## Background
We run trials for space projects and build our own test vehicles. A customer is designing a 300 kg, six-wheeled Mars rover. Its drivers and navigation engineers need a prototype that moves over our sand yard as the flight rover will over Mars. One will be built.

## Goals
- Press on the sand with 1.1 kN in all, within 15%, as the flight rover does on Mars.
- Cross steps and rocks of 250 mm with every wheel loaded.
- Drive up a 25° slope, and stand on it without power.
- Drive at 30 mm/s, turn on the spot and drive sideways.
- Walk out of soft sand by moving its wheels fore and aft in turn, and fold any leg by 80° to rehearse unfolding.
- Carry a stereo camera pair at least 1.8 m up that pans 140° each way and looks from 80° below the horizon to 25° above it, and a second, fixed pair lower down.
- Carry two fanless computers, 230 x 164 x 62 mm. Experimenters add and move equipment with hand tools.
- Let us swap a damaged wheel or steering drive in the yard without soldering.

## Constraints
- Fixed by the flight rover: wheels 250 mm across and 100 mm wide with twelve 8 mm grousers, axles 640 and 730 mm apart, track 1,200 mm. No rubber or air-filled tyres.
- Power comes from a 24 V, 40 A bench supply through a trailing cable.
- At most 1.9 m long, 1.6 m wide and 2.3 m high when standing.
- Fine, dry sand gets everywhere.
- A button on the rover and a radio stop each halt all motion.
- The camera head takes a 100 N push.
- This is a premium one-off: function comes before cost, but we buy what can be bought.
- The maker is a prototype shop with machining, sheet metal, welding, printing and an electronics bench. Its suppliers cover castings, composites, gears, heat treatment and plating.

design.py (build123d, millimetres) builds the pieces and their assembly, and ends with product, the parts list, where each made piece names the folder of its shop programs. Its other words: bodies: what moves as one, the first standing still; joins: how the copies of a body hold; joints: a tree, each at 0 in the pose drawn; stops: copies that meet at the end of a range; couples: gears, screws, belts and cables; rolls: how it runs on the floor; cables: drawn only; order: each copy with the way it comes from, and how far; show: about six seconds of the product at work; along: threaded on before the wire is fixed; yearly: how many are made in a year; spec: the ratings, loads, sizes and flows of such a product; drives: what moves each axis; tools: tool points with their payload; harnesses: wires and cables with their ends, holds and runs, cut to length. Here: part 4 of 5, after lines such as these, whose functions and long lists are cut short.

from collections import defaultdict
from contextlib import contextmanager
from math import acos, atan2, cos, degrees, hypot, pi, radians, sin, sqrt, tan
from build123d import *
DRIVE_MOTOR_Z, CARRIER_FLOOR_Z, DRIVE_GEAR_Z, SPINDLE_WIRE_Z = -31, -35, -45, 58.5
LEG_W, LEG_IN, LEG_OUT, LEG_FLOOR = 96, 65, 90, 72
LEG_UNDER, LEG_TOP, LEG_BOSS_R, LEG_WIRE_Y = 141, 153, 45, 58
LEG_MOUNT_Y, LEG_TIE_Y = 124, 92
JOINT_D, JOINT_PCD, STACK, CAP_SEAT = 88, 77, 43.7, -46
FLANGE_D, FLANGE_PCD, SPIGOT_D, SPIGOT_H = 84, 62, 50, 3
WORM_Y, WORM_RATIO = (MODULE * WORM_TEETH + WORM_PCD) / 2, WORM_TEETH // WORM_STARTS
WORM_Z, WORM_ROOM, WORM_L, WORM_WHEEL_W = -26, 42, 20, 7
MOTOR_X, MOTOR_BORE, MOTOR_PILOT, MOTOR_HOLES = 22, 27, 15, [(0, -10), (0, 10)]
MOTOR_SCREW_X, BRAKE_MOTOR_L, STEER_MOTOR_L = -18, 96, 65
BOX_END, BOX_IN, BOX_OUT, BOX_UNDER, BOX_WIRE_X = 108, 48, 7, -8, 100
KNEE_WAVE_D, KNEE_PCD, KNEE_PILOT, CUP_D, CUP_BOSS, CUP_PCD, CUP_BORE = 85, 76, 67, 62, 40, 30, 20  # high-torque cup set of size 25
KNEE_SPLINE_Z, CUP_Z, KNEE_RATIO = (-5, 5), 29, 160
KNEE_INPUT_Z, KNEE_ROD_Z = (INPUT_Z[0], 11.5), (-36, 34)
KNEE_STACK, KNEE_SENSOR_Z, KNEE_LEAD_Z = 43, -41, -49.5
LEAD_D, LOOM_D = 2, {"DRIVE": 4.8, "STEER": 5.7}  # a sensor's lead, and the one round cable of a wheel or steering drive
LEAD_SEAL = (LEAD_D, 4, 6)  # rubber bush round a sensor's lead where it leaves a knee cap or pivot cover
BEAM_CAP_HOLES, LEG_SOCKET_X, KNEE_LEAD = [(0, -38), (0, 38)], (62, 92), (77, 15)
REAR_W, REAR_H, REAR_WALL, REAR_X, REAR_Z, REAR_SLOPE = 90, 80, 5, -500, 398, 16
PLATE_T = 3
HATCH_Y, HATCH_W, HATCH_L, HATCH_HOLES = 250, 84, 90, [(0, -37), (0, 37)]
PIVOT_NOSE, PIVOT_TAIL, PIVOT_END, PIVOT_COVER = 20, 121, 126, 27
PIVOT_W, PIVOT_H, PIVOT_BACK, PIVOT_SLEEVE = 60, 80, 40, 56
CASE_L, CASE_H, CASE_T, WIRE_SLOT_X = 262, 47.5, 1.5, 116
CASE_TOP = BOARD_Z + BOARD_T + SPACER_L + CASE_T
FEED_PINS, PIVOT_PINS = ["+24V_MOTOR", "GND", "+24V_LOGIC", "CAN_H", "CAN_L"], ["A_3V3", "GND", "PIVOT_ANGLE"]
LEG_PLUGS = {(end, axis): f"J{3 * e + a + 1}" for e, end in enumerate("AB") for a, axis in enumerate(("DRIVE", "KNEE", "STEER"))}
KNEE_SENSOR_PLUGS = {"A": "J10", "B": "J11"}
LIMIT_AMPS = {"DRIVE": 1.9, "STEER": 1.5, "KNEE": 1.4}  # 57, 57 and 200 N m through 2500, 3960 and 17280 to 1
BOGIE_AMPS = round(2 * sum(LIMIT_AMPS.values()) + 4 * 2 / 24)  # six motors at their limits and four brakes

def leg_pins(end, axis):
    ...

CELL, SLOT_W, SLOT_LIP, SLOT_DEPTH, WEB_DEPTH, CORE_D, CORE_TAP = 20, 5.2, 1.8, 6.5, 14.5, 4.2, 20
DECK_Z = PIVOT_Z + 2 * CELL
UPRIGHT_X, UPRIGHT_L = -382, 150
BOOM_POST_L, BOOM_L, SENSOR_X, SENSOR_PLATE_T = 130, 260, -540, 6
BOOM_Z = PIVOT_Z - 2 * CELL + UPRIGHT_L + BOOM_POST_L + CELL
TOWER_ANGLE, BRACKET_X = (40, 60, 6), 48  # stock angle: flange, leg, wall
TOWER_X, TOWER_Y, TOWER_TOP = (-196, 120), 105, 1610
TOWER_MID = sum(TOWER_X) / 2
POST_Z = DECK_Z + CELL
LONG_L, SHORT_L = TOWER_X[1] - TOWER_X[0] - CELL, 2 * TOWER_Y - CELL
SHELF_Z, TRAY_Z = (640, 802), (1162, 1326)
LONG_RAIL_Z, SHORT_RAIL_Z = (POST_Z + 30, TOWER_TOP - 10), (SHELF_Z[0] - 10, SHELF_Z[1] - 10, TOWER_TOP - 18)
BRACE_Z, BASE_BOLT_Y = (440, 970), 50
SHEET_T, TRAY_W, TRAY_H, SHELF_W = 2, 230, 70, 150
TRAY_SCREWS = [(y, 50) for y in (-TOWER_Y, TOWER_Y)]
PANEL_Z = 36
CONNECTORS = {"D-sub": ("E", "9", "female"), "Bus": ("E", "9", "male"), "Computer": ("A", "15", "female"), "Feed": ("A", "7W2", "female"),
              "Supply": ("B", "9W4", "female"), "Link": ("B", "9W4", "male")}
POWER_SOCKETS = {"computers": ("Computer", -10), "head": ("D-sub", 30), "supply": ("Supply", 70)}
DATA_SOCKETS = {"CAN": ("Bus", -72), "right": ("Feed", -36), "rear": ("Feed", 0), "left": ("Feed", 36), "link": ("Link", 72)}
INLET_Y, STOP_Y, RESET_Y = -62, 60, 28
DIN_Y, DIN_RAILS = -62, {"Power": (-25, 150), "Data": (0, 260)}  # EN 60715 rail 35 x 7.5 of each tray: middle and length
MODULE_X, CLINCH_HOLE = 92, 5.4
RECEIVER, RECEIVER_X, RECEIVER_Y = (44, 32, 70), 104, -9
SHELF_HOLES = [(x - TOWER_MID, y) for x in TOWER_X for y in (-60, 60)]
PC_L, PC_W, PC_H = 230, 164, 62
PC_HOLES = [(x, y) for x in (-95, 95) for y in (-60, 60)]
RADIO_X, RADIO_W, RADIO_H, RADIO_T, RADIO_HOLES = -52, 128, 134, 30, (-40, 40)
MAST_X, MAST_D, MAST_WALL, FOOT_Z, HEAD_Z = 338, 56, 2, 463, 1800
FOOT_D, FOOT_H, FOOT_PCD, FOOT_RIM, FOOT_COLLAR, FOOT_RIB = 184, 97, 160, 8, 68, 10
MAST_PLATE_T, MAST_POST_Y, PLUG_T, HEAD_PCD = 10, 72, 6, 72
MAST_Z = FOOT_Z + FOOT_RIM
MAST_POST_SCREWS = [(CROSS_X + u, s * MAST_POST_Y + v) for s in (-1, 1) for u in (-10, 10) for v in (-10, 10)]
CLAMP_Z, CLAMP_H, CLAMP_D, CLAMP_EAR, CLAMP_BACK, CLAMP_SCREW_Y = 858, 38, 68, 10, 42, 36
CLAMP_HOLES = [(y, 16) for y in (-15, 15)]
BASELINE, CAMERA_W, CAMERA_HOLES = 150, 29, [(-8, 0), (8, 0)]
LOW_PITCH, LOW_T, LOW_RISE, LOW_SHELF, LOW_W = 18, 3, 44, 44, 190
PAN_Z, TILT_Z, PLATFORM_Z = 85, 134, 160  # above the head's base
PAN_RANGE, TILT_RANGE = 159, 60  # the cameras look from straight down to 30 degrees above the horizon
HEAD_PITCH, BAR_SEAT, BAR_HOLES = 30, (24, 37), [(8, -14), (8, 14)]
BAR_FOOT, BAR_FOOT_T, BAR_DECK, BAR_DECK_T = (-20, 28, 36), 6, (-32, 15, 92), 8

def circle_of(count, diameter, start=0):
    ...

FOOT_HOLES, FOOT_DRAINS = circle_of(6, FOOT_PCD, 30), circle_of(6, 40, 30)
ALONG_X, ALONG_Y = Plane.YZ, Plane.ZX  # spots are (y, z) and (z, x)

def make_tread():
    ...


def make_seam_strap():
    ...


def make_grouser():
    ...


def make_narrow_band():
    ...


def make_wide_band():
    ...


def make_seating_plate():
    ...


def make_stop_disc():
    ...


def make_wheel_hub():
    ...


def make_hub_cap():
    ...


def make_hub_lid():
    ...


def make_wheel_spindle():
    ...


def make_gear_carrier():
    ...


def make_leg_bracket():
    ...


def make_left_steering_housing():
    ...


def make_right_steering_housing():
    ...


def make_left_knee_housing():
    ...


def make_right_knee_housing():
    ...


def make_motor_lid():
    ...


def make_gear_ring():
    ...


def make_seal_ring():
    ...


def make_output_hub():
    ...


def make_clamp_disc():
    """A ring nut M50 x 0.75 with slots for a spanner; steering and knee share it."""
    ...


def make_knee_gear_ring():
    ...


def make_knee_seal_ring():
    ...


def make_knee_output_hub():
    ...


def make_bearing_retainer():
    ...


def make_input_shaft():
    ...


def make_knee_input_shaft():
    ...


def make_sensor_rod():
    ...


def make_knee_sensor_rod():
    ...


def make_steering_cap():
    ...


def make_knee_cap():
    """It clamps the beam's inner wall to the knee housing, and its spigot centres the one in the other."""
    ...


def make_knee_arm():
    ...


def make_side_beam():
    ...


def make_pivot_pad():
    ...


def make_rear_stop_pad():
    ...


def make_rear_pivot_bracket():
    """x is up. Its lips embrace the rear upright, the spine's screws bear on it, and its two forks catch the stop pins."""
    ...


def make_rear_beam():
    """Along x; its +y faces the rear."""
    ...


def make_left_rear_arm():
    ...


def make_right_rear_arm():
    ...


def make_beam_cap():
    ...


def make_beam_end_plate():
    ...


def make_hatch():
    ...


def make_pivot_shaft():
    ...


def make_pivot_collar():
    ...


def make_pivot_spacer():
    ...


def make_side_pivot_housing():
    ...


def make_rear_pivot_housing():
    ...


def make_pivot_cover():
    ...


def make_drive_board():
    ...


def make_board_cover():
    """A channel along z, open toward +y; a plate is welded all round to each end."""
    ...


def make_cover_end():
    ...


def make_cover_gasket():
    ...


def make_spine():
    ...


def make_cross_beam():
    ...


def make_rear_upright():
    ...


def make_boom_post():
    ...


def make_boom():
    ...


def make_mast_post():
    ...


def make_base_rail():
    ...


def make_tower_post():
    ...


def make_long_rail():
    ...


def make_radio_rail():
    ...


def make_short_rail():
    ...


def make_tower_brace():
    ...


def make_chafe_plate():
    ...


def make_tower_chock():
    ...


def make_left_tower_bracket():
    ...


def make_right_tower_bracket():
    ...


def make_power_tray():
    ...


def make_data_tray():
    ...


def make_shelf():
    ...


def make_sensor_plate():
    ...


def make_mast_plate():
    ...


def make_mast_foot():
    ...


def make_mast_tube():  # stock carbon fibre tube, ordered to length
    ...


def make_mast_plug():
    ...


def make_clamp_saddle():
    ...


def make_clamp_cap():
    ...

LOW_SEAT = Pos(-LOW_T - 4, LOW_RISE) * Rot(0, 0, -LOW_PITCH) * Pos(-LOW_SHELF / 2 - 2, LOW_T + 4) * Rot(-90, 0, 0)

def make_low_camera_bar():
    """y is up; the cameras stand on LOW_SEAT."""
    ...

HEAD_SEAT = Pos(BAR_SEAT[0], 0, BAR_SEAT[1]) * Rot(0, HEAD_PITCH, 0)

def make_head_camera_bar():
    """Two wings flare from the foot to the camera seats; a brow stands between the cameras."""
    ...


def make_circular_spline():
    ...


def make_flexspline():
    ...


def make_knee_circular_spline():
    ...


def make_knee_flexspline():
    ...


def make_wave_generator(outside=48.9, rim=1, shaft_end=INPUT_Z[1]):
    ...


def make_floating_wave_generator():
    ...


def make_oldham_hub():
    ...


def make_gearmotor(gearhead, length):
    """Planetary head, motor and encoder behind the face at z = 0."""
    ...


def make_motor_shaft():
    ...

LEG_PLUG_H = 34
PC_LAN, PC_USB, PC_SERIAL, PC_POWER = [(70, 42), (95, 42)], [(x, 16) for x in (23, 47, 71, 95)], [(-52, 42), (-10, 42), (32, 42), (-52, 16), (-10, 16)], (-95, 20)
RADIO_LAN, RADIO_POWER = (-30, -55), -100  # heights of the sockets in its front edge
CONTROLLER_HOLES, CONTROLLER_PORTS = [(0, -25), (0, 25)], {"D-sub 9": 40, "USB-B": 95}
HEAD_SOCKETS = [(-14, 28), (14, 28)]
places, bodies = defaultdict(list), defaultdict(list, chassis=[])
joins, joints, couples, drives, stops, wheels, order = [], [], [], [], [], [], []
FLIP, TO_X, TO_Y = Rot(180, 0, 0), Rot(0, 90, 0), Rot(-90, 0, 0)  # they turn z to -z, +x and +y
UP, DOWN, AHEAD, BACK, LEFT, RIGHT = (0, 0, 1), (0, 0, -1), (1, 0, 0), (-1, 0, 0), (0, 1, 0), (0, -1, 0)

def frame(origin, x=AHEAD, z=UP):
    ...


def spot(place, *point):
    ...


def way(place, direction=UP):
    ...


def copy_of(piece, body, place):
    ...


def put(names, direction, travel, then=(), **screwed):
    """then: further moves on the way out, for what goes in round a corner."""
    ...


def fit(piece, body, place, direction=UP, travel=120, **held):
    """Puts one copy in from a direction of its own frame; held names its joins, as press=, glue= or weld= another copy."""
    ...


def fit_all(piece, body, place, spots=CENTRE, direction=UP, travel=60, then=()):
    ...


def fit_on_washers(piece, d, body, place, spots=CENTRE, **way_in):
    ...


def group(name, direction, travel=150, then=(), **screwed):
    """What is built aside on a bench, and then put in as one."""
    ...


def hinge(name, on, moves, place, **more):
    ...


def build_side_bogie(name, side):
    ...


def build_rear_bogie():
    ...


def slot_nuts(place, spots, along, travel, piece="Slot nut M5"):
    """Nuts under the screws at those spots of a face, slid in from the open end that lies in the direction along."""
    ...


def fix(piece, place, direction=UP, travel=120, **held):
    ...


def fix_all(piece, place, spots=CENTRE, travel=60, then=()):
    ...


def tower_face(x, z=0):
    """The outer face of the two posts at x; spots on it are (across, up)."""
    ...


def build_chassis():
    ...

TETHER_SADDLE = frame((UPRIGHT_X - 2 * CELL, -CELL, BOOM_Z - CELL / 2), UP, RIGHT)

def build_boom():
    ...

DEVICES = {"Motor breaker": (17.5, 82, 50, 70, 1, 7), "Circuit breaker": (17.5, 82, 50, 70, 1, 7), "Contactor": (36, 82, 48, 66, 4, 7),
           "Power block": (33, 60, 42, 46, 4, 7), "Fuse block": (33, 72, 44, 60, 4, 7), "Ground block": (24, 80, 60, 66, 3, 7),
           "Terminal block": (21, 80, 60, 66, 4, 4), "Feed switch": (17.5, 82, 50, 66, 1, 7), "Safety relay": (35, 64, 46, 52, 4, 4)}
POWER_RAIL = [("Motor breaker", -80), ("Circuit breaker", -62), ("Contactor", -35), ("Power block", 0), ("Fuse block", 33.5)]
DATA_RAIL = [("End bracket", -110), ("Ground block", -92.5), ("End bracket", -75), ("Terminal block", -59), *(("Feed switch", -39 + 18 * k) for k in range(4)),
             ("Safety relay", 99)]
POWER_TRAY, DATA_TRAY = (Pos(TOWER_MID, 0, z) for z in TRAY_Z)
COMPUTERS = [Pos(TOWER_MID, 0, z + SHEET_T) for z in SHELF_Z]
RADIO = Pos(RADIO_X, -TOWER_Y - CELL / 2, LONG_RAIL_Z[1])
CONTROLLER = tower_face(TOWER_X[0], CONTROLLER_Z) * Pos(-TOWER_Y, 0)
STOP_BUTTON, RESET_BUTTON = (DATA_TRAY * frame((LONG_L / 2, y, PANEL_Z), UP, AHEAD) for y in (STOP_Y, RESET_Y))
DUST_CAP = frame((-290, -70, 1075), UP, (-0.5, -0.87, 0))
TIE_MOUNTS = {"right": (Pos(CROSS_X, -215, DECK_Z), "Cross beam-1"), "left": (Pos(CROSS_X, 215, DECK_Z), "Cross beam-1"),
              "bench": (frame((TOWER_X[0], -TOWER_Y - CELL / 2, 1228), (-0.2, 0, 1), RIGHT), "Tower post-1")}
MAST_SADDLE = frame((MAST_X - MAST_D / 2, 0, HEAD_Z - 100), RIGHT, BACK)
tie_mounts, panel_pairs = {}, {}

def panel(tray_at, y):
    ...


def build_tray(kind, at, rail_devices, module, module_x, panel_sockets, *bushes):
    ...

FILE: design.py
def build_tower():
    corners = [(x, side) for x in TOWER_X for side in (-1, 1)]
    brace_spots = [(-TOWER_Y, BRACE_Z[0]), (TOWER_Y, BRACE_Z[1])]
    with group("tower frame", UP):
        for x in TOWER_X:
            with group(f"{'front' if x > 0 else 'rear'} ladder", AHEAD):
                fix("Base rail", frame((x, TOWER_Y + CELL / 2, DECK_Z + CELL / 2), AHEAD, RIGHT))
                for side in (-1, 1):
                    fix("Tower post", Pos(x, side * TOWER_Y, POST_Z))
                fit_on_washers("Button screw M5x35", 5, "chassis", Pos(x, 0, DECK_Z) * FLIP, [(0, -TOWER_Y), (0, TOWER_Y)])
                slot_nuts(tower_face(x) * Pos(0, 0, -CELL) * Rot(0, 180, 0), [(y, z + rise) for z in TRAY_Z for y, rise in TRAY_SCREWS], UP, 450)
                if x < TOWER_MID:
                    slot_nuts(CONTROLLER, CONTROLLER_HOLES, UP, 600)
                for z in SHORT_RAIL_Z:
                    with group(f"rail at {x}, {z}", AHEAD):
                        fix("Short rail", frame((x, SHORT_L / 2, z), AHEAD, RIGHT))
                        if z + CELL / 2 in SHELF_Z:
                            slot_nuts(Pos(x, 0, z + CELL / 2), [(0, y) for _, y in SHELF_HOLES[:2]], LEFT, 200)
                for side in (-1, 1):
                    fit_on_washers("Button screw M5x35", 5, "chassis", frame((x, side * (TOWER_Y + CELL / 2), 0), (-side, 0, 0), (0, side, 0)),
                                   [(0, z) for z in SHORT_RAIL_Z])
            if x < TOWER_MID:
                for z in LONG_RAIL_Z:
                    for side in (-1, 1):
                        fix("Radio rail" if (z, side) == (LONG_RAIL_Z[1], -1) else "Long rail", frame((x + CELL / 2, side * TOWER_Y, z), LEFT, AHEAD))
            fit_on_washers("Button screw M5x35", 5, "chassis", tower_face(x), [(y, z) for y in (-TOWER_Y, TOWER_Y) for z in LONG_RAIL_Z])
    feet = [(x, side * BASE_BOLT_Y) for x, side in corners]
    fix_all("Cap screw M5x40", Pos(0, 0, DECK_Z - TOWER_ANGLE[2]) * FLIP, feet)
    for x, y in feet:
        fit_on_washers("Stiff nut M5", 5, "chassis", Pos(x, y, POST_Z), travel=70, then=[[(TOWER_MID - x) / 2, 0, 0], [0, 6 * y, 0]])
    for z, at in zip(SHELF_Z, COMPUTERS):
        with group(f"computer at {z}", UP, 6, [[360, 0, 0]]):
            fix("Computer", at)
            fix("Shelf", at * Pos(0, 0, -SHEET_T), DOWN)
            fix_all("Button screw M4x6", at * FLIP * Pos(0, 0, SHEET_T), PC_HOLES)
        for pair in (SHELF_HOLES[:2], SHELF_HOLES[2:]):
            fix_all("Button screw M5x8", at, pair, 20, [[pair[0][0], 0, 0]])
    build_tray("Power", POWER_TRAY, POWER_RAIL, "DC converter", MODULE_X, POWER_SOCKETS, ("Power inlet", "Inlet nut", panel(POWER_TRAY, INLET_Y)))
    build_tray("Data", DATA_TRAY, DATA_RAIL, "Stop receiver", RECEIVER_X, DATA_SOCKETS, ("Stop button", "Button nut", STOP_BUTTON),
               ("Reset button", "Reset nut", RESET_BUTTON))
    for x in TOWER_X:
        low, high = (Vector(spot(tower_face(x), *p, CELL / 2)) for p in brace_spots)
        fix("Tower brace", frame(low, way(tower_face(x)), high - low) * Pos(0, 0, -CELL / 2), AHEAD, 40)
        fit_on_washers("Cap screw M5x55", 5, "chassis", tower_face(x) * Pos(0, 0, CELL), brace_spots)
        for across, z in brace_spots:
            fit_on_washers("Stiff nut M5", 5, "chassis", tower_face(x) * Pos(across, z, -CELL) * FLIP, travel=30)
    fix("Head controller", CONTROLLER)
    fix_all("Button screw M5x8", CONTROLLER * Pos(0, 0, 2), CONTROLLER_HOLES)
    fix("Radio", RADIO, RIGHT)
    fit_on_washers("Button screw M5x30", 5, "chassis", RADIO * Pos(0, CELL) * TO_Y, [(x, 0) for x in RADIO_HOLES])
    put([copy_of(piece, "chassis", panel(POWER_TRAY, INLET_Y)) for piece in ("Power plug", "Plug boot")], BACK, 60)
    fix("Dust cap", DUST_CAP)
    for name, (place, under) in TIE_MOUNTS.items():
        tie_mounts[name] = fix("Tie mount", place, travel=30, glue=under)


HEAD = Pos(MAST_X, 0, HEAD_Z)
LOW_BAR_AT = Pos(MAST_X - CLAMP_BACK, 0, CLAMP_Z) * Rot(90, 0, 0)
LOW_CAMERAS = [LOW_BAR_AT * LOW_SEAT * Pos(0, side * BASELINE / 2) for side in (-1, 1)]
HEAD_CAMERAS = [HEAD * Pos(0, 0, PLATFORM_Z) * HEAD_SEAT * Pos(0, side * BASELINE / 2) for side in (-1, 1)]


def build_mast():
    foot, clamp = Pos(MAST_X, 0, FOOT_Z), Pos(MAST_X, 0, CLAMP_Z)
    fix("Mast plate", foot * Pos(0, 0, -MAST_PLATE_T))
    fix_all("Countersunk screw M5x20", Pos(0, 0, FOOT_Z), MAST_POST_SCREWS)
    with group("mast", UP):
        tube = fix("Mast tube", Pos(MAST_X, 0, MAST_Z), glue=fix("Mast foot", foot))  # epoxy in both sockets
        fix("Mast plug", HEAD * Pos(0, 0, -PLUG_T), glue=tube)
        fix("Clamp saddle", clamp, BACK, clamp=tube)
        fix("Clamp cap", clamp * Rot(0, 0, 180), BACK, clamp=tube)
        fix_all("Cap screw M5x20", clamp * ALONG_X.offset(CLAMP_EAR - 0.5).location, [(y, CLAMP_H / 2) for y in (-CLAMP_SCREW_Y, CLAMP_SCREW_Y)])
        fix("Low camera bar", LOW_BAR_AT, BACK)
        fix_all("Cap screw M4x10", clamp * frame((-CLAMP_BACK - LOW_T, 0, 0), RIGHT, BACK), CLAMP_HOLES)
        for at in LOW_CAMERAS:
            fix("Camera", at, travel=60)
            fix_all("Cap screw M3x8", at * FLIP * Pos(0, 0, LOW_T), CAMERA_HOLES)
    fix_all("Cap screw M5x16", foot * Pos(0, 0, FOOT_RIM), FOOT_HOLES, 120)
    fix("Tie saddle", MAST_SADDLE, travel=30, glue=tube)
    base, turret, cradle = put([copy_of(*part, HEAD) for part in (("Head base", "chassis"), ("Head turret", "turret"), ("Head cradle", "camera head"))],
                               UP, 100)
    for x, y in circle_of(4, HEAD_PCD, 45):
        fix_all("Cap screw M4x12", HEAD * Pos(x, y, -PLUG_T) * FLIP, travel=20, then=[[4 * x, 4 * y, 0]])
    with group("stereo bar", UP):
        fit("Head camera bar", "camera head", HEAD * Pos(0, 0, PLATFORM_Z))
        for at in HEAD_CAMERAS:
            fit("Camera", "camera head", at)
            fit_on_washers("Cap screw M3x12", 3, "camera head", at * FLIP * Pos(0, 0, BAR_DECK_T), CAMERA_HOLES)
    fit_on_washers("Cap screw M4x12", 4, "camera head", HEAD * Pos(0, 0, PLATFORM_Z + BAR_FOOT_T), BAR_HOLES)
    hinge("pan", "chassis", "turret", HEAD * Pos(0, 0, PAN_Z), range=[-PAN_RANGE, PAN_RANGE])
    hinge("tilt", "turret", "camera head", HEAD * Pos(0, 0, TILT_Z) * Rot(90, 0, 0), range=[-TILT_RANGE, TILT_RANGE])
    drives.append({"joint": "pan", "by": [base, turret], "rated": 2, "peak": 4, "speed": 60})
    drives.append({"joint": "tilt", "by": [turret, cradle], "rated": 2, "peak": 4, "speed": 60})


build_chassis()
bogies = [build_side_bogie("right", -1), build_side_bogie("left", 1), build_rear_bogie()]
for each in bogies:
    for limb in each.legs:
        limb.build_lower_leg()
    each.fit_board()
for hatch_y in (-HATCH_Y, HATCH_Y):
    hatch_at = Pos(REAR_X, hatch_y, REAR_Z + REAR_H / 2)
    fit("Hatch", "rear bogie", hatch_at)
    fit_all("Button screw M4x10", "rear bogie", hatch_at * Pos(0, 0, PLATE_T), HATCH_HOLES)
build_boom()
build_tower()
build_mast()


# ---------------------------------------------------------------- wiring
# +24V        bench supply, 40 A, through the tether and the inlet to a 32 A and a 10 A breaker
# +24V_MOTOR  32 A breaker, contactor, then for each bogie's drive board a 12 A fuse, a core of the link cable, an isolator and a feed cable: 3 x 9.9 A at most
# +24V_BRAKES 0.5 A resettable fuse on each drive board: four brakes of 2 W
# +24V_LOGIC  10 A breaker, 5 A fuse, link cable, isolator: drive boards, safety relay, stop receiver
# +12V        converter behind the 10 A breaker, 12.5 A, four outputs fused at 5 A: two computers, radio, and +12V_HEAD
# +12V_HEAD   second pole of the contactor: pan-tilt unit
# +3V3        converter on each drive board, 1 A: controller and logic; it does not leave the board
# A_3V3 B_3V3 second converter on each drive board, with a 0.2 A resettable fuse and a suppressor for each leg: encoders, angle sensors
# A drive board has a bridge and an encoder input for each of its six motors (drive 1.9 A, steering 1.5 A, knee 1.4 A at most),
# a switch for each drive and knee brake, and five angle inputs. A leg's drive and steering looms plug into its beam.
# Each bridge reports its current and its faults; the controller works out the winding's heat (I2t) and folds the current back to the rated torque.
# Encoder lines pass a filter and a Schmitt trigger, angle lines a filter and a clamp. Beside motor leads they are screened; the screens end on GND.
# The lower computer commands the three boards over CAN.
# Stop button and stop receiver lie in series in the safety relay's loop; when it opens, the contactor cuts all twenty drives and the brakes close.
# The reset button arms the relay through the contactor's mirror contact, so a welded contactor bars the next start.
# Below 18 V on +24V_MOTOR a supervisor on each board clears a latch, which puts the bridges to sleep and opens the brakes' return. The board reports
# the stop over CAN and the computers drop their commands, pan and tilt too. Reset brings the rail back; only a new start command sets the latch.

harnesses = []
MOTORS_AMPS, LOGIC_AMPS = 3 * BOGIE_AMPS, 7
SUPPLY_AMPS = MOTORS_AMPS + LOGIC_AMPS


def end(on, by, place, *point, out=UP, row=None, **more):
    return {"on": on, "by": by, "at": spot(place, *point), "out": way(place, out), **({"row": way(place, row)} if row else {}), **more}


def hold(place, *point, along=UP, **by):
    return {**by, "at": spot(place, *point), "along": way(place, along)}


def led(place, *points):
    return [spot(place, *point) for point in points]


def harness(name, ends, holds, runs, **more):
    harnesses.append({"name": name, "ends": ends, "holds": holds, "runs": runs, **more})


def core(pins, k, amps):
    """Colour and current of the core on pin k; the first two pins carry those amps."""
    colours = {"M1": "red", "M2": "black", "3V3": "orange", "GND": "grey", "A": "yellow", "B": "violet", "BRAKES": "brown", "BRAKE": "blue", "ANGLE": "white"}
    return colours[pins[k - 1].split("_")[-1]], amps if k < 3 else min(amps, 0.1)


def thin_cable(kind, d, start, to, pins, numbers, amps=0.05):
    """A cable from those pins of a plug."""
    return {"kind": f"{len(numbers)}x{kind}", "d": d, "from": start, "to": to, "cores": [[pins[k - 1], str(k), str(k), *core(pins, k, amps)] for k in numbers]}


def sensor_cable(pins):
    return thin_cable("0.08 black robot cable", LEAD_D, "board", "sensor", pins, (1, 2, 3))


def beam_cables(side, axis, to):
    """Inside a beam: one cable for motor and brake, and a screened one for the encoder and the steering's angle sensor."""
    pins = leg_pins(side, axis)
    power, signals = ((1, 2), range(3, 10)) if axis == "STEER" else ((1, 2, 7, 8), range(3, 7))
    return [thin_cable("0.14 black robot cable", 3, "board", to, pins, power, LIMIT_AMPS[axis]),
            thin_cable("0.08 black screened robot cable", 3.3 if axis == "STEER" else 2.8, "board", to, pins, signals)]


def leg_cable(side, axis, colour, to):
    """One round jacket, on which plug and grommet seal."""
    pins = leg_pins(side, axis)
    kind = f"0.14 {colour} screened robot cable, with the signal cores in a screen of their own"
    return thin_cable(kind, LOOM_D[axis], "plug", to, pins, range(1, len(pins) + 1), LIMIT_AMPS[axis])


LEG_POLES = {"Drive": 8, "Steering": 12}  # M12 A-coded to IEC 61076-2-101: 2 and 1.5 A a contact
# The drive loom's free loop: its length, and points toward the pivot, outboard, and up from the steering housing's underside
DRIVE_LOOPS = {"front": (540, [(150, -122, 180), (92, -50, 190), (28, 40, 140), (0, 80, 50)]),
               "middle": (540, [(175, -118, 172), (205, -55, 160), (200, 25, 90), (135, 70, 20), (50, 78, -20)]),
               "rear": (625, [(105, -128, 198), (20, -100, 215), (-70, -40, 170), (-105, 35, 75), (-55, 75, -10)])}


def wire_leg(bogie, leg):
    s = 1 if spot(bogie.top.inverse() * leg.beam_at)[0] > 0 else -1
    side, top, beam, h, wheel = "A" if s > 0 else "B", bogie.top * Rot(0, 0, 90 - 90 * s), leg.beam_at, leg.hand, leg.wheel_at
    rear = leg.tag.startswith("rear")

    def in_beam(lane, length, points, to, **cover):
        over = [(96, lane, 34), (WIRE_SLOT_X - 6, lane, 30), (WIRE_SLOT_X, lane, 0), *[(160, lane, -50), (380, lane, -55)] * rear]
        return {"via": ["board", length, *led(top, *over), *led(beam, *points), to], **cover}

    def loom(title, ends, holds, runs, cables, after=bogie.board, **more):
        harness(f"{leg.tag.capitalize()} {title}", ends, holds, runs, cables=cables, after=after, **more)

    def board(axis):
        return {"board": bogie.board, "ref": LEG_PLUGS[side, axis]}

    def pigtail(kind, axis, *route):
        socket = end(leg.sockets[kind], "lead", leg.sockets_at[kind], 0, 0, -9, out=DOWN, row=LEFT, pitch=1)
        loom(f"{kind.lower()} pigtail", {"board": board(axis), "socket": socket}, {}, [in_beam(*route, "socket", cover="sleeve")],
             beam_cables(side, axis, "socket"))

    def leg_loom(kind, jacket, ends, holds, runs, after, **more):
        """It is threaded and given its plug while the leg lies on the bench."""
        plug = end(leg.sockets[kind], f"M12 {LEG_POLES[kind]}", leg.sockets_at[kind], 0, 0, LEG_PLUG_H, drawn=leg.plugs[kind], after=leg.plugs[kind], fitted_in_place=True)
        loom(f"{kind.lower()} loom", {"plug": plug, **ends}, holds, runs, [jacket], after, **more)

    length, loop = DRIVE_LOOPS[leg.tag.split()[0]]
    upper, lower = hold(leg.mount_at, 0, 0, 9, along=LEFT, tie=leg.mount), hold(wheel, 0, LEG_TIE_Y, LEG_FLOOR + 3.5, along=LEFT, tie=leg.bracket)
    seal = hold(wheel, 0, FLANGE_D / 2 - 6, SPINDLE_WIRE_Z, along=LEFT, by=leg.bush)
    pigtail("Drive", "DRIVE", -13, 515 if rear else 165, [(125, -10 * h, 5) if rear else (112, 0, 18)])
    leg_loom("Drive", leg_cable(side, "DRIVE", "black", "motor"), {"motor": end(leg.drive_motor, "lead", wheel, 0, 11, SPINDLE_WIRE_Z, out=LEFT, row=AHEAD)},
             {"upper": upper, "lower": lower, "seal": seal},
             [{"via": ["plug", length, *led(leg.steer_at, *[(u, -h * v, -w) for u, v, w in loop]), "upper"], "cover": "white conduit 6"},
              ["upper", 32.8, "lower", 62.5, *led(wheel, (0, LEG_WIRE_Y + 4, LEG_FLOOR), (0, 46, SPINDLE_WIRE_Z)), "seal", 25, "motor"]], leg.plugs["Drive"])

    box = leg.steer_at
    pigtail("Steering", "STEER", 13, 550 if rear else 210, [(120, -12 * h, 0) if rear else (120, 0, 8), (85, 0, 8)])
    pins = leg_pins(side, "STEER")
    tails = [[net, f"jacket.{k}", f"motor.{k}" if k < 7 else f"sensor.{k - 6}", f"AWG26 PTFE {colour}", amps]
             for k, net in enumerate(pins, 1) for colour, amps in [core(pins, k, LIMIT_AMPS["STEER"])]]
    leg_loom("Steering", leg_cable(side, "STEER", "white", "jacket"),
             {"jacket": hold(box, BOX_WIRE_X, h * WORM_Y, 7 - STACK, by="strip", body=f"{leg.tag} arm"),
              "motor": end(leg.steer["motor"][0], "solder", box, MOTOR_X + STEER_MOTOR_L, h * WORM_Y, WORM_Z + 8, out=AHEAD, row=LEFT, pitch=2),
              "sensor": end(leg.steer["sensor"], "lead", box, 2, 6 * h, 2.5 - STACK, out=(0, h, 0), row=AHEAD, pitch=1.5)},
             {"grommet": hold(box, BOX_WIRE_X, h * WORM_Y, -STACK, by=leg.grommet)},
             [["plug", 310 if rear else 295, *led(box, (122, 125 * h, -170 - 20 * rear), (108, 75 * h, -182 - 15 * rear), (100, 32 * h, -120)), "grommet", 7, "jacket"],
              ["jacket", 26, "motor"],
              ["jacket", 112, *led(box, (98, 18 * h, -30), (90, 13 * h, -37), (60, 13 * h, -38), (16, 13 * h, -38)), "sensor"]], leg.grommet, wires=tails)

    back = MOTOR_X + BRAKE_MOTOR_L
    loom("knee loom", {"board": board("KNEE"), "motor": end(leg.knee["motor"][0], "lead", leg.knee_at, back, h * WORM_Y, WORM_Z, out=AHEAD, row=UP)}, {},
         [in_beam(0, 465 if rear else 165, [(back + 28, -45 * h, -18) if rear else (back + 24, 0, 8)], "motor", cover="sleeve")], beam_cables(side, "KNEE", "motor"))
    loom("knee sensor leads", {"board": {"board": bogie.board, "ref": KNEE_SENSOR_PLUGS[side], "keyed": "labelled", "fitted_in_place": True},
                               "sensor": end(leg.knee["sensor"], "lead", leg.cap_at, -2, 0, KNEE_SENSOR_Z, out=DOWN, row=LEFT)},
         {"grommet": hold(leg.lead_at, 0, 0, -1, by=leg.lead_grommet),
          "seal": hold(leg.cap_at, (JOINT_D - LEAD_SEAL[2]) / 2, 0, KNEE_LEAD_Z, along=AHEAD, by=leg.knee["seal"])},
         [in_beam(-7, 520 if rear else 200, [(back, -16 * h, 8), (KNEE_LEAD[0] + 8, -15 * h, 22)], "grommet"),
          ["grommet", 84, *led(beam, (68, -22 * h, 64), (50, -28 * h, 52)), "seal", 49, *led(leg.cap_at, (14, 0, KNEE_LEAD_Z)), "sensor"]],
         [sensor_cable([f"{side}_3V3", "GND", f"{side}_KNEE_ANGLE"])])

def wire_bogie(bogie):
    top, pivot, title = bogie.top, bogie.pivot_at, bogie.name.capitalize()
    sizes = ["AWG16 silicone red", "AWG16 silicone black", "AWG20 silicone orange", "AWG22 silicone yellow", "AWG22 silicone blue"]
    harness(f"{title} pigtail", {"board": {"board": bogie.board, "ref": "J7"},
                                 "socket": end(bogie.socket, "lead", top, 0, 0, CASE_TOP - 8, out=DOWN, row=LEFT)}, {},
            [{"via": ["board", 80, *led(top, (-36, 0, 37), (-24, 10, 30), (-8, 5, 22)), "socket"], "cover": "twisted"}], after=bogie.board,
            wires=[[net, f"board.{k}", f"socket.{k}", size, BOGIE_AMPS if k < 3 else 0.2] for k, (net, size) in enumerate(zip(FEED_PINS, sizes), 1)])
    z, holds = PIVOT_END + 3.5, {"grommet": hold(bogie.lead_at, 0, 0, -1, by=bogie.grommet)}
    holds["seal"] = hold(pivot, (PIVOT_W - LEAD_SEAL[2]) / 2, 0, z, along=AHEAD, by=bogie.seal)
    into = ["grommet", 85, *led(top, (46, 0, 34), (35, -12, 38), (28, 0, 40), (35, 13, 34)), "board"]  # slack to lift the cover
    run = ["sensor", 22, "seal", 89, *into]
    if bogie.name != "rear bogie":  # here the sensor sits on the chassis
        holds |= {name: hold(place, 0, 0, 5.6, along=LEFT, tie=mount) for name, place, mount in zip(("housing", "beam"), bogie.mounts_at, bogie.mounts)}
        run = ["sensor", 22, "seal", 119, "housing", 113, "beam", 70, *into]
    harness(f"{title} sensor leads", {"sensor": end(bogie.sensor, "lead", pivot, 6, 0, z + 0.5, out=AHEAD, row=LEFT),
                                      "board": {"board": bogie.board, "ref": "J8", "fitted_in_place": True}},
            holds, [run], after=bogie.board, cables=[sensor_cable(PIVOT_PINS)])
    for leg in bogie.legs:
        wire_leg(bogie, leg)


def terminal(rail, device, first, side):
    """A push-in terminal of the device at that place on a rail; side is -1 toward the tray's open edge."""
    (name, x), tray_at = rail[device], POWER_TRAY if rail is POWER_RAIL else DATA_TRAY
    width, depth, shoulder, _, poles, _ = DEVICES[name]
    copy = [d for d in POWER_RAIL + DATA_RAIL if d[0] == name].index((name, x)) + 1
    pins = {str(k): spot(tray_at, x + width / poles * (first + k - 1 - (poles + 1) / 2), DIN_Y + side * (depth / 2 - 8), shoulder)
            for k in range(1, poles + 2 - first)}
    return {"on": f"{name}-{copy}", "by": "ferrule", "at": pins["1"], "out": UP, "pins": pins}


def insert(upper, lower, *power):
    """Where the contacts of a D-sub insert lie: two rows of signal pins, and power contacts at so many pitches from the middle."""
    rows = {first + k: (2.77 * (k - (count - 1) / 2), y) for first, count, y in ((1, upper, 1.42), (upper + 1, lower, -1.42)) for k in range(count)}
    return rows | {k: (6.86 * pitches, 0) for k, pitches in enumerate(power, upper + lower + 1)}


A1, A2, A3, A4 = range(6, 10)  # the power contacts of a W insert count on from its five signal pins
INSERTS = {"9": insert(5, 4), "15": insert(8, 7), "7W2": insert(2, 3, -1, 1), "9W4": insert(2, 3, -2, -1, 1, 2)}
CONTACTS = {"9": (5, 0.5), "15": (5, 0.5), "7W2": (20, 2.5), "9W4": (40, 8)}  # amps and wire section of the largest contact


def cups(use, *pins):
    """Solder cups of a D-sub socket."""
    connector, at, socket, _ = panel_pairs[use]
    spots = {str(k): spot(at, *INSERTS[CONNECTORS[connector][1]][pin], -7) for k, pin in enumerate(pins, 1)}
    return {"on": socket, "by": "solder", "at": spots["1"], "out": AHEAD, "pins": spots}


def hood(use):
    connector, at, socket, plug = panel_pairs[use]
    size, layout, gender = CONNECTORS[connector]
    amps, section = CONTACTS[layout]
    keyed = "labelled: the three feeds carry the same nets" if connector == "Feed" else f"the only {gender} {layout} on the trays"
    return end(socket, f"D-sub {dict(E=9, A=15, B=25)[size]}", at, 0, 0, 54, drawn=plug, amps=amps, mm2=section, keyed=keyed)


def jumper(name, a, b, length, points, *wires):
    """Wires that lie side by side between two rows of terminals; each is (net, size and colour, amps)."""
    ends = {key: {**each, **({"pins": dict(list(each["pins"].items())[:len(wires)])} if "pins" in each else {})} for key, each in (("a", a), ("b", b))}
    harness(name, ends, {}, [{"via": ["a", length, *points, "b"], **({"cover": "sleeve"} if len(wires) > 1 else {})}],
            wires=[[net, f"a.{k}", f"b.{k}", size, amps] for k, (net, size, amps) in enumerate(wires, 1)])


def wire_power_tray():
    def at(device, first, side=1):
        return terminal(POWER_RAIL, ("motor breaker", "logic breaker", "contactor", "block", "fuses").index(device), first, side)

    def inlet(x):
        return end("Power inlet-1", "ferrule", panel(POWER_TRAY, INLET_Y), 0, x, -18, out=DOWN)

    def converter(x, z):
        return end("DC converter-1", "ferrule", POWER_TRAY, MODULE_X + x, 7, z, out=LEFT, row=AHEAD, pitch=6)

    def over(*points):
        return led(POWER_TRAY, *points)

    # The block's ways 1 and 2 are bridged for +24V, 3 and 4 for GND; the first three fuses have a bridged feed.
    # The contactor's ways are the motors' pole, the head's pole, the mirror contact and the coil
    red, black = "6 mm2 silicone red", "6 mm2 silicone black"
    jumper("Inlet plus", inlet(6), at("block", 1), 215, over((-105, -56, 75), (-50, -50, 118)), ("+24V", red, SUPPLY_AMPS))
    jumper("Inlet minus", inlet(-6), at("block", 3), 250, over((-105, -68, 85), (-45, -58, 130)), ("GND", black, SUPPLY_AMPS))
    jumper("Motor breaker feed", at("block", 1, -1), at("motor breaker", 1, -1), 155, over((-45, -100, 108)), ("+24V", red, MOTORS_AMPS))
    jumper("Logic breaker feed", at("block", 2, -1), at("logic breaker", 1, -1), 120, over((-30, -104, 92)), ("+24V", "2.5 mm2 red", LOGIC_AMPS))
    jumper("Contactor feed", at("motor breaker", 1), at("contactor", 1), 91, over((-64, -26, 86)), ("+24V_FUSED", red, MOTORS_AMPS))
    jumper("Motor supply", at("contactor", 1, -1), at("fuses", 1), 225, over((-20, -72, 136)), ("+24V_SWITCHED", red, MOTORS_AMPS))
    jumper("Fused supplies", at("fuses", 1, -1), cups("supply", A4, A3, A2, 1), 380, over((38, -85, 125), (20, -25, 142), (-70, 45, 90)),
           *[("+24V_MOTOR", "1.5 mm2 red", BOGIE_AMPS)] * 3, ("+24V_LOGIC", "0.5 mm2 orange", 1))
    jumper("Converter plus", at("logic breaker", 1), converter(-27, 55), 195, over((-25, 0, 98), (40, 35, 70)), ("+24V_AUX", "1.5 mm2 red", LOGIC_AMPS))
    jumper("Converter minus", at("block", 4, -1), converter(-19, 55), 210, over((33, -55, 95), (52, 30, 80)), ("GND", "1.5 mm2 black", 6))
    jumper("Logic supply", converter(-24, 42), at("fuses", 4), 140, over((55, 35, 42), (44, 5, 55), (45, -22, 76)), ("+24V_AUX", "1.5 mm2 red", 1))
    jumper("Return", at("block", 4), cups("supply", A1), 270, over((10, -5, 80), (-40, 55, 22)), ("GND", black, MOTORS_AMPS + 1))
    jumper("Coil and mirror", at("contactor", 3), cups("supply", 3, 2), 210, over((-25, 10, 78), (-70, 60, 50)),
           ("RESET_2", "0.5 mm2 grey", 0.05), ("COIL", "0.5 mm2 violet", 0.2))
    jumper("Mirror return", at("contactor", 3, -1), cups("supply", 5), 300, over((-28, -62, 90), (-35, 15, 90), (-75, 80, 55)), ("RESET_3", "0.5 mm2 grey", 0.05))
    jumper("Coil return", at("contactor", 4, -1), at("block", 3, -1), 75, over((-6, -102, 76)), ("GND", "0.5 mm2 black", 0.2))
    jumper("Computer supply", converter(16, 42), cups("computers", 1, 2, 9, 10), 300, over((70, 55, 30), (-50, 15, 25)),
           *[("+12V", "0.5 mm2 yellow", 3.8)] * 2, *[("GND", "0.5 mm2 black", 3.8)] * 2)
    jumper("Head pole feed", converter(16, 56), at("contactor", 2, -1), 275, over((95, 35, 85), (40, -10, 105), (-20, -70, 100)), ("+12V", "0.5 mm2 yellow", 1))
    jumper("Head supply", at("contactor", 2), cups("head", 5), 160, over((-45, 0, 76), (-90, 28, 50)), ("+12V_HEAD", "0.5 mm2 yellow", 1))
    jumper("Radio supply", converter(16, 26), cups("head", 1, 6, 9), 305, over((70, 70, 14), (-50, 38, 12)),
           ("+12V", "0.5 mm2 yellow", 1), *[("GND", "0.5 mm2 black", 1)] * 2)


def wire_data_tray():
    def at(device, first=1, side=1):
        return terminal(DATA_RAIL, ("end", "ground", "partition", "logic", "right", "rear", "left", "logic switch", "relay").index(device), first, side)

    def button(y):
        return end("Stop button-1", "ferrule", STOP_BUTTON, 0, y, -30, out=DOWN)

    def reset(y):
        return end("Reset button-1", "solder", RESET_BUTTON, 0, y, -22, out=DOWN)

    def receiver(x):
        return end("Stop receiver-1", "ferrule", DATA_TRAY, RECEIVER_X + x, RECEIVER_Y + RECEIVER[1] / 2, 60, out=LEFT)

    def over(*points):
        return led(DATA_TRAY, *points)

    motor, logic, ground = ("+24V_MOTOR", "1.5 mm2 red", BOGIE_AMPS), ("+24V_LOGIC", "0.5 mm2 orange"), ("GND", "0.5 mm2 black", 0.1)
    jumper("Ground feed", cups("link", A1), at("ground", 3), 195, over((-95, 62, 26), (-84, 20, 70), (-84, -8, 92)), ("GND", "6 mm2 silicone black", MOTORS_AMPS + 1))
    jumper("Link logic feed", cups("link", 1), at("logic switch"), 250, over((-60, 72, 32), (10, 25, 50), (15, -14, 72)), (*logic, 1))
    jumper("Logic feed", at("logic switch", 1, -1), at("logic", 4, -1), 95, over((0, -104, 72), (-38, -104, 78)), (*logic, 1))
    chain = [(before, name, DATA_SOCKETS[name][1]) for before, name in zip(("CAN", "right", "rear"), ("right", "rear", "left"))]
    harness("Bus chain", {"CAN": cups("CAN", 7, 2), **{name: cups(name, 4, 5) for _, name, _ in chain}}, {},
            [{"via": [before, 60, *over((-123, y - 18, PANEL_Z)), name], "cover": "twisted"} for before, name, y in chain],
            wires=[[net, f"{before}.{pin}", f"{name}.{pin}", size, 0.05] for before, name, _ in chain
                   for net, pin, size in (("CAN_H", 1, "AWG24 yellow"), ("CAN_L", 2, "AWG24 blue"))])
    # For each bogie: its contact on the link, its ground terminal, and the length and way of its link, motor, return and logic wires
    feeds = {"right": (A4, (1, -1), (185, (-80, 62, 52), (-42, 10, 72)), (170, (-60, -80, 86), (-115, -45, 84), (-124, -37, 60)),
                       (135, (-112, -88, 84), (-124, -60, 60), (-124, -44, 24)), (110, (-90, -18, 78), (-122, -24, 52))),
             "rear": (A3, (1, 1), (205, (-72, 66, 44), (-24, 12, 68)), (220, (-32, -72, 92), (-70, -12, 84), (-110, 0, 48)),
                      (105, (-102, -14, 78), (-110, -4, 42)), (125, (-66, -10, 72), (-100, 6, 38))),
             "left": (A2, (2, 1), (225, (-66, 68, 28), (-6, 14, 62)), (255, (-12, -68, 94), (-52, 0, 86), (-105, 34, 48)),
                      (130, (-94, -8, 80), (-106, 28, 38)), (150, (-58, -6, 72), (-100, 42, 38)))}
    for k, (name, (contact, way_back, *runs)) in enumerate(feeds.items(), 1):
        wires = (("link feed", cups("link", contact), at(name), motor), ("motor feed", at(name, 1, -1), cups(name, A2), motor),
                 ("return", at("ground", *way_back), cups(name, A1), ("GND", "1.5 mm2 black", BOGIE_AMPS)), ("logic feed", at("logic", k), cups(name, 3), (*logic, 0.2)))
        for (title, a, b, wire), (length, *points) in zip(wires, runs):
            jumper(f"{name.capitalize()} {title}", a, b, length, over(*points), wire)
    jumper("Relay plus", at("logic", 2, -1), at("relay", 1, -1), 185, over((-40, -106, 84), (30, -106, 70), (70, -94, 70)), *[(*logic, 0.2)] * 2)
    jumper("Relay minus", at("ground", 3, -1), at("relay", 3, -1), 230, over((-65, -108, 78), (30, -110, 62), (86, -98, 74)), ground)
    jumper("Relay output and start", at("relay", 1), cups("link", 2, 5), 315, over((70, -38, 72), (40, 20, 50), (-70, 86, 36)),
           ("COIL", "0.5 mm2 violet", 0.2), ("RESET_3", "0.5 mm2 grey", 0.05))
    jumper("Reset out", at("relay", 4, -1), reset(3), 190, over((100, -70, 66), (72, -40, 50), (74, 10, 36), (100, 26, 36)), ("RESET_1", "0.5 mm2 grey", 0.05))
    jumper("Reset link", reset(-3), cups("link", 3), 290, over((60, 45, 20), (-60, 85, 25)), ("RESET_2", "0.5 mm2 grey", 0.05))
    jumper("Stop loop out", at("relay", 3), button(-5), 185, over((100, -20, 90), (88, 35, 80), (90, 62, 45)), ("STOP_1", "0.5 mm2 white", 0.05))
    jumper("Stop loop link", button(5), receiver(0), 65, over((98, 42, 50)), ("STOP_2", "0.5 mm2 white", 0.05))
    jumper("Stop loop back", receiver(8), at("relay", 4), 110, over((112, 22, 74), (112, -14, 86)), ("STOP_3", "0.5 mm2 white", 0.05))
    jumper("Receiver plus", at("logic", 4), receiver(-8), 190, over((-30, -16, 82), (40, 15, 72), (84, 30, 64)), (*logic, 0.1))
    jumper("Receiver minus", at("ground", 2, -1), receiver(-16), 255, over((-70, -74, 80), (30, -45, 78), (72, 20, 62)), ground)


def post(number, face, z, d, shift=0):
    """A tie on a face of a tower post: 1 and 2 are the rear ones, the right one first."""
    x, y, off = TOWER_X[number > 2], TOWER_Y * (-1) ** number, (CELL + d) / 2
    return {"tie": f"Tower post-{number}", "at": [x + off * face[0] + shift * abs(face[1]), y + off * face[1] + shift * abs(face[0]), z], "along": UP}


def tie(copy, at, along):
    return {"tie": copy, "at": at, "along": along}


def mounted(name, d):
    return hold(TIE_MOUNTS[name][0], 0, 0, 4.6 + d / 2, along=LEFT, tie=tie_mounts[name])


def port(computer, by, socket):
    """computer: 1 is the lower one."""
    return end(f"Computer-{computer}", by, COMPUTERS[computer - 1], socket[0], -PC_W / 2, socket[1], out=RIGHT, row=AHEAD, keyed="labelled")


def radio_port(by, z):
    return end("Radio-1", by, RADIO, RADIO_W / 2, -RADIO_T / 2, z, out=AHEAD, row=UP, keyed="labelled")


def controller_port(by):
    return end("Head controller-1", by, CONTROLLER, CONTROLLER_PORTS[by], -41.5, -14, out=RIGHT, row=AHEAD)


def cable(name, kind, d, a, *route, dressed=False, **more):
    """One cable from end a over a route of lengths, points and holds; the last of the route is its other end."""
    *route, b = route
    holds = {f"tie {k}": each for k, each in enumerate((r for r in route if isinstance(r, dict)), 1)}
    names = iter(holds)
    harness(name, {"a": a, "b": b}, holds, [{"via": ["a", *(next(names) if isinstance(r, dict) else r for r in route), "b"], "dressed": dressed}],
            cables=[{"kind": kind, "d": d, "from": "a", "to": "b", **more}])


def cores(*lines):
    return [[net, str(k), str(k), colour, amps] for k, (net, colour, amps) in enumerate(lines, 1)]


def supply_pair(to, plus, minus, colour, amps, net="+12V"):
    return {"kind": f"2x0.5 {colour} cable", "d": 4.5, "from": "plug", "to": to,
            "cores": [[net, str(plus), "1", "red", amps], ["GND", str(minus), "2", "black", amps]]}


def wire_tower():
    lines = zip(FEED_PINS, (A2, A1, 3, 4, 5), ("red 1.5 mm2", "black 1.5 mm2", "orange", "yellow", "blue"), (BOGIE_AMPS, BOGIE_AMPS, 0.2, 0.05, 0.05))
    feed = {"cores": [[net, str(contact), str(k), colour, amps] for k, (net, contact, colour, amps) in enumerate(lines, 1)]}
    kind, d = "5x0.5 light grey robot cable with two power cores and a twisted pair", 7.5
    right, left, rear = (end(b.socket, "M12 power 5", b.plug_at, 22, 0, 21, out=AHEAD, drawn=b.plug) for b in bogies)
    for name, side, number, plug in (("right", -1, 1, right), ("left", 1, 2, left)):
        y, z = side * (TOWER_Y + (CELL + d) / 2), LONG_RAIL_Z[0]
        cable(f"{name.capitalize()} bogie cable", kind, d, hood(name), 915, (-300, side * 34, 1335), (-328, side * 26, 1200), (-312, side * 30, 1000),
              (-250, side * 90, 800),
              post(number, (0, side), 560, d), 195, tie(f"Long rail-{number}", (-100, y, z), AHEAD), 186, tie(f"Long rail-{number}", (85, y, z), AHEAD), 245,
              mounted(name, d), 292, (285, side * 300, 424), (315, side * 365, 489), plug, **feed)
    cable("Rear bogie cable", kind, d, hood("rear"), 825, (-305, 0, 1340), (-345, 0, 1200), (-330, 10, 1000), (-255, 70, 800), post(2, BACK, 660, d), 510,
          (-260, 150, 540), (-400, 175, 520), (-485, 110, 512), rear, **feed)
    link = [*[("+24V_MOTOR", contact, "red 1.5 mm2", BOGIE_AMPS) for contact in (A2, A3, A4)], ("GND", A1, "black 6 mm2", MOTORS_AMPS + 1),
            ("+24V_LOGIC", 1, "orange", 1), ("COIL", 2, "violet", 0.2), ("RESET_2", 3, "grey", 0.05), ("RESET_3", 5, "white", 0.05)]
    cable("Link cable", "8x0.5 light grey silicone cable with four power cores", 11, hood("supply"), 270, (-325, 75, 1280), hood("link"),
          cores=[[net, str(contact), str(contact), colour, amps] for net, contact, colour, amps in link])
    cable("Bus cable", "2x0.25 grey twisted pair cable", 4.5, hood("CAN"), 565, (-285, -95, 1320), (-285, -118, 1150), (-240, -125, 980),
          post(1, RIGHT, 860, 4.5), 280,
          (-170, -165, 740), (-110, -165, 690), port(1, "D-sub 9", PC_SERIAL[0]),
          cores=[["CAN_H", "7", "7", "yellow", 0.05], ["CAN_L", "2", "2", "blue", 0.05]])  # CiA 303 pins
    harness("Computer power", {"plug": hood("computers"), "upper": port(2, "barrel", PC_POWER), "lower": port(1, "barrel", PC_POWER)},
            {"tie": post(1, AHEAD, 915, 9)},
            [["plug", 385, (-285, -10, 1160), (-255, -25, 1080), (-185, -70, 1020), "tie"], ["tie", 150, (-165, -140, 850), "upper"],
             ["tie", 312, (-178, -135, 780), (-150, -150, 680), "lower"]],
            cables=[supply_pair("upper", 1, 9, "black", 3.8), supply_pair("lower", 2, 10, "black", 3.8)])
    power, control = (end("Head base-1", "M12 5", HEAD, -48, y, z, out=BACK, keyed=key) for (y, z), key in zip(HEAD_SOCKETS, ("A-coded", "B-coded")))
    harness("Head and radio power", {"plug": hood("head"), "head": power, "radio": radio_port("barrel", RADIO_POWER)},
            {"low": post(3, LEFT, 1110, 9), "high": post(3, LEFT, 1420, 9)},
            [["plug", 585, (-280, 22, 1160), (-230, -40, 1120), (-50, -70, 1050), (80, -85, 1050), "low", 311, "high", 495, (140, -80, 1600), (152, -40, 1745),
              (195, -18, 1815), "head"],
             ["high", 155, (105, -90, 1478), (72, -120, 1500), "radio"]],
            cables=[supply_pair("head", 5, 9, "white", 1, "+12V_HEAD"), supply_pair("radio", 1, 6, "yellow", 0.5)])
    cable("Head control cable", "5x0.25 blue cable", 5.5, control, 395, (182, 16, 1826), (135, 35, 1775), (125, 90, 1670), post(4, AHEAD, 1560, 5.5), 282,
          post(4, AHEAD, 1280, 5.5), 630, (130, 80, 1100), (20, 65, 975), (-130, 65, 945), controller_port("D-sub 9"),
          cores=cores(*((net, colour, 0.05) for net, colour in zip(("HEAD_TX+", "HEAD_TX-", "HEAD_RX+", "HEAD_RX-", "GND"), ("white", "brown", "blue", "yellow", "grey")))))
    cable("Head controller cable", "grey USB cable", 4, controller_port("USB-B"), 420,
          (-150, -40, 930), (-70, -150, 890), (-25, -165, 830), port(2, "USB-A", PC_USB[0]), amps=0.2)
    cable("Attitude sensor cable", "black USB cable", 3.5,
          end("Attitude sensor-1", "lead", Pos(SENSOR_X, 0, BOOM_Z + CELL + SENSOR_PLATE_T), 22, -12, 10, out=AHEAD), 100,
          tie("Boom-1", (UPRIGHT_X - 50, -16, BOOM_Z + CELL + 1.8), AHEAD), 690, (-350, -30, 590), (-305, -70, 480), (-245, -125, 450), (-150, -150, 520),
          (-50, -165, 630),
          port(1, "USB-A", PC_USB[0]), amps=0.2)
    eyes = [end(f"Camera-{k}", "micro USB", at, -CAMERA_W / 2, 0, CAMERA_W / 2, out=BACK, row=LEFT) for k, at in enumerate(LOW_CAMERAS + HEAD_CAMERAS, 1)]

    def stereo(colour):
        return [{"kind": f"{colour} USB robot cable", "d": 4, "from": side, "to": f"{side} port", "amps": 0.6} for side in ("right", "left")]

    def stereo_ends(computer, pair):
        return {"right": pair[0], "left": pair[1], "right port": port(computer, "USB-A", PC_USB[3]), "left port": port(computer, "USB-A", PC_USB[2])}

    harness("Low camera cables", stereo_ends(1, eyes[:2]), {"tie": post(3, AHEAD, 760, 8)},
            [["right", 265, (170, -85, 930), "tie", 220, (115, -160, 660), "right port"],
             ["left", 350, (175, 30, 950), (160, -60, 880), "tie", 280, (100, -180, 640), "left port"]], cables=stereo("white"))
    harness("Head camera cables", stereo_ends(2, eyes[2:]), {"mast": hold(MAST_SADDLE, 0, 0, 8.6, along=LEFT, tie="Tie saddle-1"),
            "top": post(3, AHEAD, 1520, 8, -4), "middle": post(3, AHEAD, 1280, 8, -4), "low": post(3, AHEAD, 1000, 8, -4)},
            [["right", 470, (275, -72, 2005), (250, -75, 1897), (272, -45, 1780), "mast"],
             ["left", 465, (275, 72, 2010), (250, 75, 1900), (272, 45, 1780), "mast"],
             {"via": ["mast", 300, (270, -25, 1625), (180, -85, 1592), "top", 240, "middle", 280, "low"], "cover": "blue braid"},
             ["low", 275, (115, -160, 840), "right port"],
             ["low", 335, (105, -180, 815), "left port"]], cables=stereo("blue"))
    cable("Network cable", "blue Cat6 cable", 6, radio_port("RJ45", RADIO_LAN[0]), 0, (85, -128, 1535), post(3, RIGHT, 1430, 6, -5), 331,
          post(3, RIGHT, 1100, 6, -5), 0,
          (100, -135, 920), (60, -175, 770), (-20, -185, 640), (-120, -180, 620), (-180, -165, 740), (-165, -155, 900), (-90, -150, 965), (-10, -160, 930),
          (45, -165, 870),
          port(2, "RJ45", PC_LAN[0]), dressed=True)
    cable("Computer link", "blue Cat6 cable", 6, port(2, "RJ45", PC_LAN[1]), 0, (75, -150, 880), (-31, -140, 985), (-123, -135, 1005), (-188, -130, 937),
          post(1, RIGHT, 730, 6, 5), 0,
          (-153, -135, 554), (-48, -138, 440), (72, -140, 434), (111, -145, 528), (38, -148, 601), (-49, -150, 550), (-55, -155, 465), (30, -160, 430),
          (110, -165, 490),
          (110, -175, 620), port(1, "RJ45", PC_LAN[1]), dressed=True)
    harness("Tether", {"inlet": end("Power inlet-1", "M40 2", panel(POWER_TRAY, INLET_Y), 0, 0, 105, drawn="Plug boot-1"),
                       "radio": radio_port("RJ45", RADIO_LAN[1]),
                       "supply": {"by": "open", "at": (-1340, 45, 7.5), "out": (1, -0.1, 0.15)},
                       "network": {"by": "open", "at": (-1340, 240, 4), "out": (1, -0.2, 0.3)}},
            {"post": mounted("bench", 5), "boom": hold(TETHER_SADDLE, 0, 0, 14.9, along=LEFT, tie="Tether saddle-1")},
            [["inlet", 728, (-376, -64, 1145), (-401, -58, 1030), (-385, -50, 880), (-362, -38, 690), "boom", 1135, (-600, -45, 540), (-760, -55, 410),
              (-905, -50, 240), (-1070, -20, 100), "supply"],
             ["radio", 490, (77, -140, 1486), (29, -142, 1388), (-96, -135, 1271), "post", 853, (-340, -95, 1200), (-410, -70, 1040), (-398, -60, 880),
              (-366, -46, 690),
              "boom", 1165, (-700, 0, 470), (-1060, 140, 150), "network"]],
            cables=[{"kind": "2x6 black silicone rubber cable", "d": 12.5, "from": "inlet", "to": "supply",
                     "cores": cores(("+24V", "brown", SUPPLY_AMPS), ("GND", "blue", SUPPLY_AMPS))},
                    {"kind": "white Cat5 cable", "d": 5, "from": "radio", "to": "network"}])


for each in bogies:
    wire_bogie(each)
wire_power_tray()
wire_data_tray()
wire_tower()


def copies(piece, shape):
    return [place * shape for place in places[piece]]


if __name__ == "__main__":
    assembly = Compound(children=[
        *copies("Grouser", make_grouser()),  # Grouser
        *copies("Clamp disc", make_clamp_disc()),  # Clamp disc
        *copies("Bearing retainer", make_bearing_retainer()),  # Bearing retainer
        *copies("Sensor rod", make_sensor_rod()),  # Sensor rod
        *copies("Knee sensor rod", make_knee_sensor_rod()),  # Knee sensor rod
        *copies("Tread", make_tread()),  # Tread
        *copies("Seam strap", make_seam_strap()),  # Seam strap
        *copies("Narrow band", make_narrow_band()),  # Narrow band
        *copies("Wide band", make_wide_band()),  # Wide band
        *copies("Input shaft", make_input_shaft()),  # Input shaft
        *copies("Knee input shaft", make_knee_input_shaft()),  # Knee input shaft
        *copies("Pivot shaft", make_pivot_shaft()),  # Pivot shaft
        *copies("Pivot collar", make_pivot_collar()),  # Pivot collar
        *copies("Pivot spacer", make_pivot_spacer()),  # Pivot spacer
        *copies("Wheel spindle", make_wheel_spindle()),  # Wheel spindle
        *copies("Output hub", make_output_hub()),  # Output hub
        *copies("Knee output hub", make_knee_output_hub()),  # Knee output hub
        *copies("Wheel hub", make_wheel_hub()),  # Wheel hub
        *copies("Hub cap", make_hub_cap()),  # Hub cap
        *copies("Hub lid", make_hub_lid()),  # Hub lid
        *copies("Gear carrier", make_gear_carrier()),  # Gear carrier
        *copies("Seating plate", make_seating_plate()),  # Seating plate
        *copies("Stop disc", make_stop_disc()),  # Stop disc
        *copies("Leg bracket", make_leg_bracket()),  # Leg bracket
        *copies("Left steering housing", make_left_steering_housing()),  # Left steering housing
        *copies("Right steering housing", make_right_steering_housing()),  # Right steering housing
        *copies("Left knee housing", make_left_knee_housing()),  # Left knee housing
        *copies("Right knee housing", make_right_knee_housing()),  # Right knee housing
        *copies("Motor lid", make_motor_lid()),  # Motor lid
        *copies("Seal ring", make_seal_ring()),  # Seal ring
        *copies("Knee gear ring", make_knee_gear_ring()),  # Knee gear ring
        *copies("Knee seal ring", make_knee_seal_ring()),  # Knee seal ring
        *copies("Steering cap", make_steering_cap()),  # Steering cap
        *copies("Knee cap", make_knee_cap()),  # Knee cap
        *copies("Knee arm", make_knee_arm()),  # Knee arm
        *copies("Side beam", make_side_beam()),  # Side beam
        *copies("Pivot pad", make_pivot_pad()),  # Pivot pad
        *copies("Rear stop pad", make_rear_stop_pad()),  # Rear stop pad
        *copies("Rear beam", make_rear_beam()),  # Rear beam
        *copies("Left rear arm", make_left_rear_arm()),  # Left rear arm
        *copies("Right rear arm", make_right_rear_arm()),  # Right rear arm
        *copies("Beam cap", make_beam_cap()),  # Beam cap
        *copies("Beam end plate", make_beam_end_plate()),  # Beam end plate
        *copies("Hatch", make_hatch()),  # Hatch
        *copies("Side pivot housing", make_side_pivot_housing()),  # Side pivot housing
        *copies("Rear pivot housing", make_rear_pivot_housing()),  # Rear pivot housing
        *copies("Rear pivot bracket", make_rear_pivot_bracket()),  # Rear pivot bracket
        *copies("Pivot cover", make_pivot_cover()),  # Pivot cover
        *copies("Sensor plate", make_sensor_plate()),  # Sensor plate
        *copies("Mast plate", make_mast_plate()),  # Mast plate
        *copies("Clamp saddle", make_clamp_saddle()),  # Clamp saddle
        *copies("Clamp cap", make_clamp_cap()),  # Clamp cap
        *copies("Gear ring", make_gear_ring()),  # Gear ring
        *copies("Mast foot", make_mast_foot()),  # Mast foot
        *copies("Mast tube", make_mast_tube()),  # Mast tube
        *copies("Mast plug", make_mast_plug()),  # Mast plug
        *copies("Spine", make_spine()),  # Spine
        *copies("Cross beam", make_cross_beam()),  # Cross beam
        *copies("Rear upright", make_rear_upright()),  # Rear upright
        *copies("Boom post", make_boom_post()),  # Boom post
        *copies("Boom", make_boom()),  # Boom
        *copies("Mast post", make_mast_post()),  # Mast post
        *copies("Base rail", make_base_rail()),  # Base rail
        *copies("Tower post", make_tower_post()),  # Tower post
        *copies("Long rail", make_long_rail()),  # Long rail
        *copies("Radio rail", make_radio_rail()),  # Radio rail
        *copies("Short rail", make_short_rail()),  # Short rail
        *copies("Tower brace", make_tower_brace()),  # Tower brace
        *copies("Board cover", make_board_cover()),  # Board cover
        *copies("Cover end", make_cover_end()),  # Cover end
        *copies("Cover gasket", make_cover_gasket()),  # Cover gasket
        *copies("Power tray", make_power_tray()),  # Power tray
        *copies("Data tray", make_data_tray()),  # Data tray
        *copies("Low camera bar", make_low_camera_bar()),  # Low camera bar
        *copies("Shelf", make_shelf()),  # Shelf
        *copies("Chafe plate", make_chafe_plate()),  # Chafe plate
        *copies("Tower chock", make_tower_chock()),  # Tower chock
        *copies("Left tower bracket", make_left_tower_bracket()),  # Left tower bracket
        *copies("Right tower bracket", make_right_tower_bracket()),  # Right tower bracket
        *copies("Head camera bar", make_head_camera_bar()),  # Head camera bar
        *copies("Drive board", make_drive_board()),  # Drive board
        *copies("Drive gearmotor", make_gearmotor(28, BRAKE_MOTOR_L)),  # Drive gearmotor
        *copies("Drive motor shaft", make_motor_shaft()),  # Drive motor shaft
        *copies("Steering gearmotor", make_gearmotor(15, STEER_MOTOR_L)),  # Steering gearmotor
        *copies("Steering motor shaft", make_motor_shaft()),  # Steering motor shaft
        *copies("Knee gearmotor", make_gearmotor(28, BRAKE_MOTOR_L)),  # Knee gearmotor
        *copies("Knee motor shaft", make_motor_shaft()),  # Knee motor shaft
        *copies("Circular spline", make_circular_spline()),  # Circular spline
        *copies("Flexspline", make_flexspline()),  # Flexspline
        *copies("Drive wave generator", make_floating_wave_generator()),  # Drive wave generator
        *copies("Oldham hub", make_oldham_hub()),  # Oldham hub
        *copies("Joint wave generator", make_wave_generator()),  # Joint wave generator
        *copies("Knee circular spline", make_knee_circular_spline()),  # Knee circular spline
        *copies("Knee flexspline", make_knee_flexspline()),  # Knee flexspline
        *copies("Knee wave generator", make_wave_generator(CUP_D - 1.1, KNEE_SPLINE_Z[1], KNEE_INPUT_Z[1])),  # Knee wave generator
